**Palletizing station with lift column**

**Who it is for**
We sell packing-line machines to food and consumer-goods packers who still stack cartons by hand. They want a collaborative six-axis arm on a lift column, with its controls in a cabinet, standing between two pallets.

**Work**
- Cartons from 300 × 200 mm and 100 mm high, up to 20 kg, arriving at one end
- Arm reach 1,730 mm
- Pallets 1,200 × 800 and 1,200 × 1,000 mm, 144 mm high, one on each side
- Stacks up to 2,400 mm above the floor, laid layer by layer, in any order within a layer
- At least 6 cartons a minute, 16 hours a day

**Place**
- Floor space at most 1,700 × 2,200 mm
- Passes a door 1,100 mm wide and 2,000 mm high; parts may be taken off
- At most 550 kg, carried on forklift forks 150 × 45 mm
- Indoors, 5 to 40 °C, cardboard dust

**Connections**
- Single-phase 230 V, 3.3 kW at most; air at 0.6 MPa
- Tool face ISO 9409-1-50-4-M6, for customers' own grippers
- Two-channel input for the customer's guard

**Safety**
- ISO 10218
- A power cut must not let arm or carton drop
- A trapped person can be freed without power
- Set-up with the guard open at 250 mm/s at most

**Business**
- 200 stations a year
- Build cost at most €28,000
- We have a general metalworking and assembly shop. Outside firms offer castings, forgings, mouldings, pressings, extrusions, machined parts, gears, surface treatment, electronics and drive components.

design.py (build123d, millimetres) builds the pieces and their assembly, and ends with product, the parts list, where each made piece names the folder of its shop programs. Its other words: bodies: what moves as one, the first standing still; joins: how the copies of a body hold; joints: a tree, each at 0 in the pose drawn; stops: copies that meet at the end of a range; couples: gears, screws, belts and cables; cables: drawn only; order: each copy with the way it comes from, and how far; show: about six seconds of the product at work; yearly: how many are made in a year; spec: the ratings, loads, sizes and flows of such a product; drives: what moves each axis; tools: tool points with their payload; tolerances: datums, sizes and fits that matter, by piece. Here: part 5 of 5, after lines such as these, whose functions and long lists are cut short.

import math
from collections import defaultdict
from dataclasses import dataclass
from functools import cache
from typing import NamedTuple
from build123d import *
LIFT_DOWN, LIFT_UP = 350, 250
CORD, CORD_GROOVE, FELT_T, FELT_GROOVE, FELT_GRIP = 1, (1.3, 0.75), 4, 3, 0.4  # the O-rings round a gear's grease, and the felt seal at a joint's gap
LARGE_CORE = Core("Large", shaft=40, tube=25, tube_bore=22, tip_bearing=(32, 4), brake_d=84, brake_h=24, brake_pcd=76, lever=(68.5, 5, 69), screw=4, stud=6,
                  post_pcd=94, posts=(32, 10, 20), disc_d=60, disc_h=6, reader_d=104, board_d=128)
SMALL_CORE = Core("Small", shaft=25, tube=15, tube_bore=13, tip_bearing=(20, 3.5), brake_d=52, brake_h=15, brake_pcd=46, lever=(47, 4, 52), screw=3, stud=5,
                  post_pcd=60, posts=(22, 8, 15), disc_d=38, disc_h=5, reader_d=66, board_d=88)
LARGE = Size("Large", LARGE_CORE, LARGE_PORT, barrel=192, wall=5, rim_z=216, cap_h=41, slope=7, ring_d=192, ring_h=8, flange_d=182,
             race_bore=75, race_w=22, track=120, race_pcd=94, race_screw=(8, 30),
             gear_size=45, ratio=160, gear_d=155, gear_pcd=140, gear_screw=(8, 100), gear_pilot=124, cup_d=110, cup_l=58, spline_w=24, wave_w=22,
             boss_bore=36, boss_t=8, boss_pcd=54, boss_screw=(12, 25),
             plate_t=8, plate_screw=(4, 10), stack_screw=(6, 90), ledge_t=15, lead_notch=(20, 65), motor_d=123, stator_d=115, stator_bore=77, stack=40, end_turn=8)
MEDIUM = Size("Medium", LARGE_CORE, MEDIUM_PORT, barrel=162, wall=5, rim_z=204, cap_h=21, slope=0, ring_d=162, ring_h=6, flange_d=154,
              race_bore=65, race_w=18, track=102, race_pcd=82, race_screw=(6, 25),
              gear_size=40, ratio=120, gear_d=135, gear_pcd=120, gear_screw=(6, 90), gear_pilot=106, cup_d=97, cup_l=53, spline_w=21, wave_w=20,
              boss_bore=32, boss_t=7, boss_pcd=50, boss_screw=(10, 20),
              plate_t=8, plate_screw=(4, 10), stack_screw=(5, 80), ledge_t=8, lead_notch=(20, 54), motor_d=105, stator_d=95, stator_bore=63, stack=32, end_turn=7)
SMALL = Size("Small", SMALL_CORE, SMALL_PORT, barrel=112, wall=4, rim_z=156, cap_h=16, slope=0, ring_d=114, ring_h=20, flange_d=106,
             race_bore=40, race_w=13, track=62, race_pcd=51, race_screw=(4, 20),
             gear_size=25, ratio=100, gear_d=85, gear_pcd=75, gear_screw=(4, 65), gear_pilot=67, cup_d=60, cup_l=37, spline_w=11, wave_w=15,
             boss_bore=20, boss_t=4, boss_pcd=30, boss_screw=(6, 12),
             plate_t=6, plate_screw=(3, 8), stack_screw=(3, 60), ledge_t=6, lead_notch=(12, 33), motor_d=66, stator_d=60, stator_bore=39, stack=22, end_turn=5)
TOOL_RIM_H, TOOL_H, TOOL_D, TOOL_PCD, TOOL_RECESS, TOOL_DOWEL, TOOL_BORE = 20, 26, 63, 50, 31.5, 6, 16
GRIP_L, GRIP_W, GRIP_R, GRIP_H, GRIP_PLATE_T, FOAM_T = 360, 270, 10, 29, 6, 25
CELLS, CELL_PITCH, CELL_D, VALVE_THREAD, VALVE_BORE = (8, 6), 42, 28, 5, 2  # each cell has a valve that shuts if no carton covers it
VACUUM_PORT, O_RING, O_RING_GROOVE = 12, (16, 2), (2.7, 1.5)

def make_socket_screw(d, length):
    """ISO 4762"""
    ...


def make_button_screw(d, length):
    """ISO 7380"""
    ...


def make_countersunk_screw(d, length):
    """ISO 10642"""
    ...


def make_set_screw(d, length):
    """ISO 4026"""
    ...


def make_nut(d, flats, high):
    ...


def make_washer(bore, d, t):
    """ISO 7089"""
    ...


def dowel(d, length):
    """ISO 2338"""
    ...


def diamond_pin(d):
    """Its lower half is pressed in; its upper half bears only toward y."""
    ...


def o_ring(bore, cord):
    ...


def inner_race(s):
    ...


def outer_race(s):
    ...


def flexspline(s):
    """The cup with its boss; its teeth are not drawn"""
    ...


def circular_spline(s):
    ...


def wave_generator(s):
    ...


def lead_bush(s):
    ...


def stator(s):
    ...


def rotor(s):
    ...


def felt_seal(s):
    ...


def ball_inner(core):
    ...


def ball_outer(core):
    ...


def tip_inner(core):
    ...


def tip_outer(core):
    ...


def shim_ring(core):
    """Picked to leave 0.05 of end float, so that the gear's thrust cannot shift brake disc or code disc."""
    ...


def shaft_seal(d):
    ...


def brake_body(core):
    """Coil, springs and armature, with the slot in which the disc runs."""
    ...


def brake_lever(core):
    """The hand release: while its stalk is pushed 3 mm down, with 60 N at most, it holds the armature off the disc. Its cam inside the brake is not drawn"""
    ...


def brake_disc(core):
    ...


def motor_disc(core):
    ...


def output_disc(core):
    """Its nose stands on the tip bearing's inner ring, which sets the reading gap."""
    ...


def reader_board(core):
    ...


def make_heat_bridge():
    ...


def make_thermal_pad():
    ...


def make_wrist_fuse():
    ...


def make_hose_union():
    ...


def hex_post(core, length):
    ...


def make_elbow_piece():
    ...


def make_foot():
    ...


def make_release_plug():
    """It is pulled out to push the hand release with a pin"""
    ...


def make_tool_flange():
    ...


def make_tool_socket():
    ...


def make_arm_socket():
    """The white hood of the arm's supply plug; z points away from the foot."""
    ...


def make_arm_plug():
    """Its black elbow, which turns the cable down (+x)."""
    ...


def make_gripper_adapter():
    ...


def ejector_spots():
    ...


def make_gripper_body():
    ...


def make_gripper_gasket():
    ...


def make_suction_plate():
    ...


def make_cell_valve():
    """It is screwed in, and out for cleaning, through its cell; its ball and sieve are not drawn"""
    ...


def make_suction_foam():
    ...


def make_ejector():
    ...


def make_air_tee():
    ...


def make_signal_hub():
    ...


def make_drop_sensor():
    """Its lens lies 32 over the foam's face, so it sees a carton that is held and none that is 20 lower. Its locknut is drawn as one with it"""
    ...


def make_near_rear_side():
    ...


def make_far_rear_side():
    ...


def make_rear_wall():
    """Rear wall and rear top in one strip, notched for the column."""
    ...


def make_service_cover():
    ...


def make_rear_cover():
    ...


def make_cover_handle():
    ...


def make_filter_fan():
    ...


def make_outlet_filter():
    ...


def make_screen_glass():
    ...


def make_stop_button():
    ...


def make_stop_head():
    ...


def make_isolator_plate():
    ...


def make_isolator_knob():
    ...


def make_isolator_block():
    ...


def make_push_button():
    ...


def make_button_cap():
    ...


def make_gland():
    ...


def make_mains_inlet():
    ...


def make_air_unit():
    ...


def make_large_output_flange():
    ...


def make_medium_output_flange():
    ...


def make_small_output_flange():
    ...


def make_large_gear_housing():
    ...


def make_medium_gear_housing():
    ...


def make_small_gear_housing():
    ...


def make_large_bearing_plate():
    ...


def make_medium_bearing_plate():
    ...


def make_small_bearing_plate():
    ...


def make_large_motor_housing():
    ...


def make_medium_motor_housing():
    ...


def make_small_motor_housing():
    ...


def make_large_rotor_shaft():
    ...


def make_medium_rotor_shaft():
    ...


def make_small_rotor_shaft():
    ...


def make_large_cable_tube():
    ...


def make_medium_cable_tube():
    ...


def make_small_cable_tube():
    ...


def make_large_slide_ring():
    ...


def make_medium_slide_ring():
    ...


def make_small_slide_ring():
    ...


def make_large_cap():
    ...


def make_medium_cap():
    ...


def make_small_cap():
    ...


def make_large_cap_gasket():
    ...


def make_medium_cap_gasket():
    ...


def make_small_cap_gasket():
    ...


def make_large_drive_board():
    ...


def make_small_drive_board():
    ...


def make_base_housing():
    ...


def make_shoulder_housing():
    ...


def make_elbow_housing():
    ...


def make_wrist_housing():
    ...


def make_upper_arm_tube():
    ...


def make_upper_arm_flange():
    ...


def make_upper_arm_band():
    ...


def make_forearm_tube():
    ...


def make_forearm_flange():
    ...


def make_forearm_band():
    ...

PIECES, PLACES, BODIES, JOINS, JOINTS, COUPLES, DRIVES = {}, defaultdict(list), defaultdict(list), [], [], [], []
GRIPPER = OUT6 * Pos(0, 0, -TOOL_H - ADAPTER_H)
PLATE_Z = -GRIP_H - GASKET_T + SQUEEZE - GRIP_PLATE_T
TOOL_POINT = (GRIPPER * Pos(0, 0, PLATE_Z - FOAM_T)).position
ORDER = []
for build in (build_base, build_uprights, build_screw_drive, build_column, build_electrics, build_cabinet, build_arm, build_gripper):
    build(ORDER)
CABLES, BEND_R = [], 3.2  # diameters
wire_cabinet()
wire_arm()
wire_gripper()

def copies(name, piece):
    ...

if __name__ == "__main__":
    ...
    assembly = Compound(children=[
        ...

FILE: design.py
        *copies("Screen glass", make_screen_glass()),  # Screen glass
        *copies("Nut M4", make_nut(4, 7, 3.2)),  # Nut M4
        *copies("Stop button", make_stop_button()),  # Stop button
        *copies("Stop button head", make_stop_head()),  # Stop button head
        *copies("Panel nut", make_nut(22, 27, 4)),  # Panel nut
        *copies("Isolator plate", make_isolator_plate()),  # Isolator plate
        *copies("Isolator knob", make_isolator_knob()),  # Isolator knob
        *copies("Isolator block", make_isolator_block()),  # Isolator block
        *copies("Push button", make_push_button()),  # Push button
        *copies("Green button cap", make_button_cap()),  # Green button cap
        *copies("Red button cap", make_button_cap()),  # Red button cap
        *copies("Rear wall", make_rear_wall()),  # Rear wall
        *copies("Near rear side", make_near_rear_side()),  # Near rear side
        *copies("Far rear side", make_far_rear_side()),  # Far rear side
        *copies("Cable gland", make_gland()),  # Cable gland
        *copies("Mains inlet", make_mains_inlet()),  # Mains inlet
        *copies("Gland nut", make_nut(20, 26, 5)),  # Gland nut
        *copies("Air unit", make_air_unit()),  # Air unit
        *copies("Rear cover", make_rear_cover()),  # Rear cover
        *copies("Cover handle", make_cover_handle()),  # Cover handle
        *copies("Service cover", make_service_cover()),  # Service cover
        *copies("Filter fan", make_filter_fan()),  # Filter fan
        *copies("Outlet filter", make_outlet_filter()),  # Outlet filter
        *copies("Dowel 8x16", dowel(8, 16)),  # Dowel 8x16
        *copies("Diamond pin 8", diamond_pin(8)),  # Diamond pin 8
        *copies("Foot", make_foot()),  # Foot
        *copies("Washer M12", make_washer(13, 24, 2.5)),  # Washer M12
        *copies("Arm socket", make_arm_socket()),  # Arm socket
        *copies("Arm plug", make_arm_plug()),  # Arm plug
        *copies("Large output flange", make_large_output_flange()),  # Large output flange
        *copies("Dowel 6x16", dowel(6, 16)),  # Dowel 6x16
        *copies("Large cable tube", make_large_cable_tube()),  # Large cable tube
        *copies("O-ring 75x1", o_ring(75, CORD)),  # O-ring 75x1
        *copies("Large output bearing inner ring", inner_race(LARGE)),  # Large output bearing inner ring
        *copies("Large output bearing outer ring", outer_race(LARGE)),  # Large output bearing outer ring
        *copies("Large flexspline", flexspline(LARGE)),  # Large flexspline
        *copies("O-ring 124x1", o_ring(124, CORD)),  # O-ring 124x1
        *copies("Large gear housing", make_large_gear_housing()),  # Large gear housing
        *copies("Large circular spline", circular_spline(LARGE)),  # Large circular spline
        *copies("Large motor housing", make_large_motor_housing()),  # Large motor housing
        *copies("Large stator", stator(LARGE)),  # Large stator
        *copies("Large lead bush", lead_bush(LARGE)),  # Large lead bush
        *copies("Large shim ring", shim_ring(LARGE_CORE)),  # Large shim ring
        *copies("Large rotor shaft", make_large_rotor_shaft()),  # Large rotor shaft
        *copies("Large rotor", rotor(LARGE)),  # Large rotor
        *copies("Large rotor bearing inner ring", ball_inner(LARGE_CORE)),  # Large rotor bearing inner ring
        *copies("Large rotor bearing outer ring", ball_outer(LARGE_CORE)),  # Large rotor bearing outer ring
        *copies("Large tip bearing outer ring", tip_outer(LARGE_CORE)),  # Large tip bearing outer ring
        *copies("Large tip bearing inner ring", tip_inner(LARGE_CORE)),  # Large tip bearing inner ring
        *copies("Large bearing plate", make_large_bearing_plate()),  # Large bearing plate
        *copies("Shaft seal 40", shaft_seal(40)),  # Shaft seal 40
        *copies("Large wave generator", wave_generator(LARGE)),  # Large wave generator
        *copies("Shaft seal 25", shaft_seal(25)),  # Shaft seal 25
        *copies("Large brake disc", brake_disc(LARGE_CORE)),  # Large brake disc
        *copies("Large brake", brake_body(LARGE_CORE)),  # Large brake
        *copies("Large brake lever", brake_lever(LARGE_CORE)),  # Large brake lever
        *copies("Large motor encoder disc", motor_disc(LARGE_CORE)),  # Large motor encoder disc
        *copies("Hex post M4x32", hex_post(LARGE_CORE, 32)),  # Hex post M4x32
        *copies("Large encoder board", reader_board(LARGE_CORE)),  # Large encoder board
        *copies("Large output encoder disc", output_disc(LARGE_CORE)),  # Large output encoder disc
        *copies("Hex post M4x10", hex_post(LARGE_CORE, 10)),  # Hex post M4x10
        *copies("Base housing", make_base_housing()),  # Base housing
        *copies("Heat bridge", make_heat_bridge()),  # Heat bridge
        *copies("Thermal pad", make_thermal_pad()),  # Thermal pad
        *copies("Large drive board", make_large_drive_board()),  # Large drive board
        *copies("Hex post M4x20", hex_post(LARGE_CORE, 20)),  # Hex post M4x20
        *copies("Grey large slide ring", make_large_slide_ring()),  # Grey large slide ring
        *copies("Large felt seal", felt_seal(LARGE)),  # Large felt seal
        *copies("Hose union", make_hose_union()),  # Hose union
        *copies("Large cap gasket", make_large_cap_gasket()),  # Large cap gasket
        *copies("Large cap", make_large_cap()),  # Large cap
        *copies("Release plug", make_release_plug()),  # Release plug
        *copies("Shoulder housing", make_shoulder_housing()),  # Shoulder housing
        *copies("Large slide ring", make_large_slide_ring()),  # Large slide ring
        *copies("Elbow piece", make_elbow_piece()),  # Elbow piece
        *copies("Upper arm flange", make_upper_arm_flange()),  # Upper arm flange
        *copies("Upper arm tube", make_upper_arm_tube()),  # Upper arm tube
        *copies("Upper arm band", make_upper_arm_band()),  # Upper arm band
        *copies("Medium output flange", make_medium_output_flange()),  # Medium output flange
        *copies("Dowel 5x14", dowel(5, 14)),  # Dowel 5x14
        *copies("Medium cable tube", make_medium_cable_tube()),  # Medium cable tube
        *copies("O-ring 65x1", o_ring(65, CORD)),  # O-ring 65x1
        *copies("Medium output bearing inner ring", inner_race(MEDIUM)),  # Medium output bearing inner ring
        *copies("Medium output bearing outer ring", outer_race(MEDIUM)),  # Medium output bearing outer ring
        *copies("Medium flexspline", flexspline(MEDIUM)),  # Medium flexspline
        *copies("O-ring 106x1", o_ring(106, CORD)),  # O-ring 106x1
        *copies("Medium gear housing", make_medium_gear_housing()),  # Medium gear housing
        *copies("Medium circular spline", circular_spline(MEDIUM)),  # Medium circular spline
        *copies("Medium motor housing", make_medium_motor_housing()),  # Medium motor housing
        *copies("Medium stator", stator(MEDIUM)),  # Medium stator
        *copies("Medium lead bush", lead_bush(MEDIUM)),  # Medium lead bush
        *copies("Medium rotor shaft", make_medium_rotor_shaft()),  # Medium rotor shaft
        *copies("Medium rotor", rotor(MEDIUM)),  # Medium rotor
        *copies("Medium bearing plate", make_medium_bearing_plate()),  # Medium bearing plate
        *copies("Medium wave generator", wave_generator(MEDIUM)),  # Medium wave generator
        *copies("Elbow housing", make_elbow_housing()),  # Elbow housing
        *copies("Medium slide ring", make_medium_slide_ring()),  # Medium slide ring
        *copies("Medium felt seal", felt_seal(MEDIUM)),  # Medium felt seal
        *copies("Wrist fuse", make_wrist_fuse()),  # Wrist fuse
        *copies("Medium cap gasket", make_medium_cap_gasket()),  # Medium cap gasket
        *copies("Medium cap", make_medium_cap()),  # Medium cap
        *copies("Tool flange", make_tool_flange()),  # Tool flange
        *copies("Tool socket", make_tool_socket()),  # Tool socket
        *copies("Small output flange", make_small_output_flange()),  # Small output flange
        *copies("Dowel 4x12", dowel(4, 12)),  # Dowel 4x12
        *copies("Small cable tube", make_small_cable_tube()),  # Small cable tube
        *copies("O-ring 40x1", o_ring(40, CORD)),  # O-ring 40x1
        *copies("Small output bearing inner ring", inner_race(SMALL)),  # Small output bearing inner ring
        *copies("Small output bearing outer ring", outer_race(SMALL)),  # Small output bearing outer ring
        *copies("Small flexspline", flexspline(SMALL)),  # Small flexspline
        *copies("O-ring 67x1", o_ring(67, CORD)),  # O-ring 67x1
        *copies("Small gear housing", make_small_gear_housing()),  # Small gear housing
        *copies("Small circular spline", circular_spline(SMALL)),  # Small circular spline
        *copies("Small motor housing", make_small_motor_housing()),  # Small motor housing
        *copies("Small stator", stator(SMALL)),  # Small stator
        *copies("Small lead bush", lead_bush(SMALL)),  # Small lead bush
        *copies("Small shim ring", shim_ring(SMALL_CORE)),  # Small shim ring
        *copies("Small rotor shaft", make_small_rotor_shaft()),  # Small rotor shaft
        *copies("Small rotor", rotor(SMALL)),  # Small rotor
        *copies("Small rotor bearing inner ring", ball_inner(SMALL_CORE)),  # Small rotor bearing inner ring
        *copies("Small rotor bearing outer ring", ball_outer(SMALL_CORE)),  # Small rotor bearing outer ring
        *copies("Small tip bearing outer ring", tip_outer(SMALL_CORE)),  # Small tip bearing outer ring
        *copies("Small tip bearing inner ring", tip_inner(SMALL_CORE)),  # Small tip bearing inner ring
        *copies("Small bearing plate", make_small_bearing_plate()),  # Small bearing plate
        *copies("Small wave generator", wave_generator(SMALL)),  # Small wave generator
        *copies("Shaft seal 15", shaft_seal(15)),  # Shaft seal 15
        *copies("Small brake disc", brake_disc(SMALL_CORE)),  # Small brake disc
        *copies("Small brake", brake_body(SMALL_CORE)),  # Small brake
        *copies("Small brake lever", brake_lever(SMALL_CORE)),  # Small brake lever
        *copies("Small motor encoder disc", motor_disc(SMALL_CORE)),  # Small motor encoder disc
        *copies("Hex post M3x22", hex_post(SMALL_CORE, 22)),  # Hex post M3x22
        *copies("Small encoder board", reader_board(SMALL_CORE)),  # Small encoder board
        *copies("Small output encoder disc", output_disc(SMALL_CORE)),  # Small output encoder disc
        *copies("Hex post M3x8", hex_post(SMALL_CORE, 8)),  # Hex post M3x8
        *copies("Wrist housing", make_wrist_housing()),  # Wrist housing
        *copies("Small drive board", make_small_drive_board()),  # Small drive board
        *copies("Hex post M3x15", hex_post(SMALL_CORE, 15)),  # Hex post M3x15
        *copies("Grey small slide ring", make_small_slide_ring()),  # Grey small slide ring
        *copies("Small felt seal", felt_seal(SMALL)),  # Small felt seal
        *copies("Small cap gasket", make_small_cap_gasket()),  # Small cap gasket
        *copies("Small cap", make_small_cap()),  # Small cap
        *copies("Small slide ring", make_small_slide_ring()),  # Small slide ring
        *copies("Forearm flange", make_forearm_flange()),  # Forearm flange
        *copies("Dowel 4x14", dowel(4, 14)),  # Dowel 4x14
        *copies("Forearm tube", make_forearm_tube()),  # Forearm tube
        *copies("Forearm band", make_forearm_band()),  # Forearm band
        *copies("Gripper body", make_gripper_body()),  # Gripper body
        *copies("O-ring", o_ring(*O_RING)),  # O-ring
        *copies("Vacuum ejector", make_ejector()),  # Vacuum ejector
        *copies("Drop sensor", make_drop_sensor()),  # Drop sensor
        *copies("Air tee", make_air_tee()),  # Air tee
        *copies("Signal hub", make_signal_hub()),  # Signal hub
        *copies("Gripper adapter", make_gripper_adapter()),  # Gripper adapter
        *copies("Diamond pin 6", diamond_pin(6)),  # Diamond pin 6
        *copies("Gripper gasket", make_gripper_gasket()),  # Gripper gasket
        *copies("Suction plate", make_suction_plate()),  # Suction plate
        *copies("Cell valve", make_cell_valve()),  # Cell valve
        *copies("Suction foam", make_suction_foam()),  # Suction foam
        *copies("Button screw M3x8, nylon patch", make_button_screw(3, 8)),  # Button screw M3x8, nylon patch
        *copies("Button screw M4x6, thread lock", make_button_screw(4, 6)),  # Button screw M4x6, thread lock
        *copies("Button screw M4x8, thread lock", make_button_screw(4, 8)),  # Button screw M4x8, thread lock
        *copies("Button screw M4x8, nylon patch", make_button_screw(4, 8)),  # Button screw M4x8, nylon patch
        *copies("Button screw M5x10, thread lock", make_button_screw(5, 10)),  # Button screw M5x10, thread lock
        *copies("Button screw M6x8, serrated", make_button_screw(6, 8)),  # Button screw M6x8, serrated
        *copies("Button screw M6x8, thread lock", make_button_screw(6, 8)),  # Button screw M6x8, thread lock
        *copies("Countersunk screw M3x8, nylon patch", make_countersunk_screw(3, 8)),  # Countersunk screw M3x8, nylon patch
        *copies("Countersunk screw M4x16, thread lock", make_countersunk_screw(4, 16)),  # Countersunk screw M4x16, thread lock
        *copies("Set screw M3x5, thread lock", make_set_screw(3, 5)),  # Set screw M3x5, thread lock
        *copies("Set screw M4x5, thread lock", make_set_screw(4, 5)),  # Set screw M4x5, thread lock
        *copies("Socket screw M3x8, thread lock", make_socket_screw(3, 8)),  # Socket screw M3x8, thread lock
        *copies("Socket screw M3x18, nylon patch", make_socket_screw(3, 18)),  # Socket screw M3x18, nylon patch
        *copies("Socket screw M3x20, thread lock", make_socket_screw(3, 20)),  # Socket screw M3x20, thread lock
        *copies("Socket screw M3x60, thread lock", make_socket_screw(3, 60)),  # Socket screw M3x60, thread lock
        *copies("Socket screw M4x10, thread lock", make_socket_screw(4, 10)),  # Socket screw M4x10, thread lock
        *copies("Socket screw M4x14, thread lock", make_socket_screw(4, 14)),  # Socket screw M4x14, thread lock

        *copies("Socket screw M4x16, thread lock", make_socket_screw(4, 16)),  # Socket screw M4x16, thread lock
        *copies("Socket screw M4x20, thread lock", make_socket_screw(4, 20)),  # Socket screw M4x20, thread lock
        *copies("Socket screw M4x30, thread lock", make_socket_screw(4, 30)),  # Socket screw M4x30, thread lock
        *copies("Socket screw M4x40, thread lock", make_socket_screw(4, 40)),  # Socket screw M4x40, thread lock
        *copies("Socket screw M4x65, thread lock", make_socket_screw(4, 65)),  # Socket screw M4x65, thread lock
        *copies("Socket screw M5x16, thread lock", make_socket_screw(5, 16)),  # Socket screw M5x16, thread lock
        *copies("Socket screw M5x55, thread lock", make_socket_screw(5, 55)),  # Socket screw M5x55, thread lock
        *copies("Socket screw M5x80, thread lock", make_socket_screw(5, 80)),  # Socket screw M5x80, thread lock
        *copies("Socket screw M6x12, thread lock", make_socket_screw(6, 12)),  # Socket screw M6x12, thread lock
        *copies("Socket screw M6x14, thread lock", make_socket_screw(6, 14)),  # Socket screw M6x14, thread lock
        *copies("Socket screw M6x16, thread lock", make_socket_screw(6, 16)),  # Socket screw M6x16, thread lock
        *copies("Socket screw M6x20, thread lock", make_socket_screw(6, 20)),  # Socket screw M6x20, thread lock
        *copies("Socket screw M6x25, thread lock", make_socket_screw(6, 25)),  # Socket screw M6x25, thread lock
        *copies("Socket screw M6x30, thread lock", make_socket_screw(6, 30)),  # Socket screw M6x30, thread lock
        *copies("Socket screw M6x45, thread lock", make_socket_screw(6, 45)),  # Socket screw M6x45, thread lock
        *copies("Socket screw M6x60, thread lock", make_socket_screw(6, 60)),  # Socket screw M6x60, thread lock
        *copies("Socket screw M6x65, thread lock", make_socket_screw(6, 65)),  # Socket screw M6x65, thread lock
        *copies("Socket screw M6x90, thread lock", make_socket_screw(6, 90)),  # Socket screw M6x90, thread lock
        *copies("Socket screw M8x20, thread lock", make_socket_screw(8, 20)),  # Socket screw M8x20, thread lock
        *copies("Socket screw M8x25, thread lock", make_socket_screw(8, 25)),  # Socket screw M8x25, thread lock
        *copies("Socket screw M8x30, thread lock", make_socket_screw(8, 30)),  # Socket screw M8x30, thread lock
        *copies("Socket screw M8x80, thread lock", make_socket_screw(8, 80)),  # Socket screw M8x80, thread lock
        *copies("Socket screw M8x100, thread lock", make_socket_screw(8, 100)),  # Socket screw M8x100, thread lock
        *copies("Socket screw M10x20, thread lock", make_socket_screw(10, 20)),  # Socket screw M10x20, thread lock
        *copies("Socket screw M12x25, thread lock", make_socket_screw(12, 25)),  # Socket screw M12x25, thread lock
        *copies("Socket screw M12x35, thread lock", make_socket_screw(12, 35)),  # Socket screw M12x35, thread lock
    ])

product = {
    "name": "Cobot palletizing station with lift column",
    "yearly": 200,
    "pieces": PIECES,
    "bodies": BODIES,
    "joins": JOINS,
    "joints": JOINTS,
    "stops": [{"joint": "lift", "at": -LIFT_DOWN, "between": ["Block pad-2", "Lower buffer-1"]}, {"joint": "lift", "at": LIFT_UP, "between": ["Block pad-2", "Upper buffer-1"]}],
    # The seat of each cable tube
    "tolerances": {f"{s.name} output flange": {"features": [{"at": [s.core.tube / 2, 0, (s.race_z + s.cup_z) / 2], "size": "H7"}]} for s in (LARGE, MEDIUM, SMALL)},
    "couples": COUPLES,
    "drives": DRIVES,
    "tools": [{"on": "Suction foam-1", "at": TOOL_POINT, "payload_kg": 20}],
    # Rails: 230 V 16 A from the inlet through the isolator and the breaker; 24 V 10 A from the control supply; 48 V 62 A from the arm supply, through the 40 A arm breaker
    #   and the brake shunt, which takes the 1.2 kW of a carton lowered at full reach. A 20 A fuse in the elbow guards the wrists' thinner cores.
    # Stop: the safety relay has inputs of two channels for the stop button and for the cell's scanner, light curtain or gate. It tells the controller, which brakes the axes;
    #   0.5 s later it opens the arm's two 48 V safe lines, takes the lift drive's torque and both of its brakes' current off, and drops the contactor.
    #   Line A alone feeds the gate drivers of every joint, and line B a second transistor in each brake's circuit, so either closes the brakes without any controller.
    #   The guard is reset only from the cell's button outside it, which comes in by its own gland; the third push button resets only the stop button. Neither acts unless
    #   the contactor's mirror contacts have closed. The same cable brings a mode key and a three-position enabling switch to the relay's other two inputs:
    #   with the key at set-up and the guard open, the axes have power only while that switch is held, and the controller keeps to 250 mm/s.
    #   Without power each joint is freed by its brake's hand release, under the plug in its cap; the link is held up meanwhile.
    # Joints: a red and a black 48 V core and the bus cable (24 V, CAN, safe lines A and B) run from the junction box through the hybrid cable and each hollow shaft, from board to board.
    #   Each board drives its motor (three orange cores; by size 43, 23 and 7 A at rated torque, and 60, 40 and 16 A at peak) and its 48 V brake (0.4 or 0.15 A), and reads both absolute discs.
    # Lift: the lift drive feeds the servo (4 A, 13 A peak), its brake and the screw's brake, and reads its encoder and the belt switch.
    #   Its chopper puts the 240 W of lowering (70 W over a cycle) into the lift resistor, whose thermal switch it watches. The fan runs from the control supply, the screen from the controller.
    # The IO box reads two pallet sensors, two limit switches, two buttons and the line's signals. The bus ends at the tool socket, where the hub works
    #   both ejectors and reads their vacuum switches and the drop sensor. Air at 0.6 MPa goes from the air unit through the hybrid cable and the shafts, and reaches the ejectors at 0.45.
    # Earth: from the terminals to the mounting plate, the deck, both cabinet halves and their covers, the supplies, and through the hybrid cable to the column.
    "cables": CABLES,
    "order": ORDER,
    "show": [
        {"move": {"lift": -200, "shoulder": 35, "elbow": -15, "wrist 1": 50}, "seconds": 1.3},
        {"move": {"lift": -60, "shoulder": 10, "elbow": -10, "wrist 1": 20, "wrist 2": 20}, "seconds": 1},
        {"move": {"lift": 130, "base": -95, "shoulder": 0, "elbow": -20, "wrist 1": 20, "wrist 2": 0, "wrist 3": 90}, "seconds": 1.4},
        {"move": {"lift": -90, "shoulder": 30, "elbow": -25, "wrist 1": 55}, "seconds": 1.5},
        {"move": {"lift": 0, "base": 0, "shoulder": 0, "elbow": 0, "wrist 1": 0, "wrist 3": 0}, "seconds": 1.4},
    ],
    "spec": {
        "grams": 420000,
        "volts": 230,
        "watts": 3300,
        "mates": [["Tool flange-1", f"PCD {TOOL_PCD}"]],
        "flows": [{"of": "air", "bar": 0.6, "in": (GRIPPER * Pos(x / abs(x) * 2.5 * CELL_PITCH, CELL_PITCH / 2, PLATE_Z - FOAM_T + 2)).position, "out": (GRIPPER * Pos(x, y, 2)).position, "bore": VALVE_BORE}
                  for x, y in ejector_spots()],
    },
}
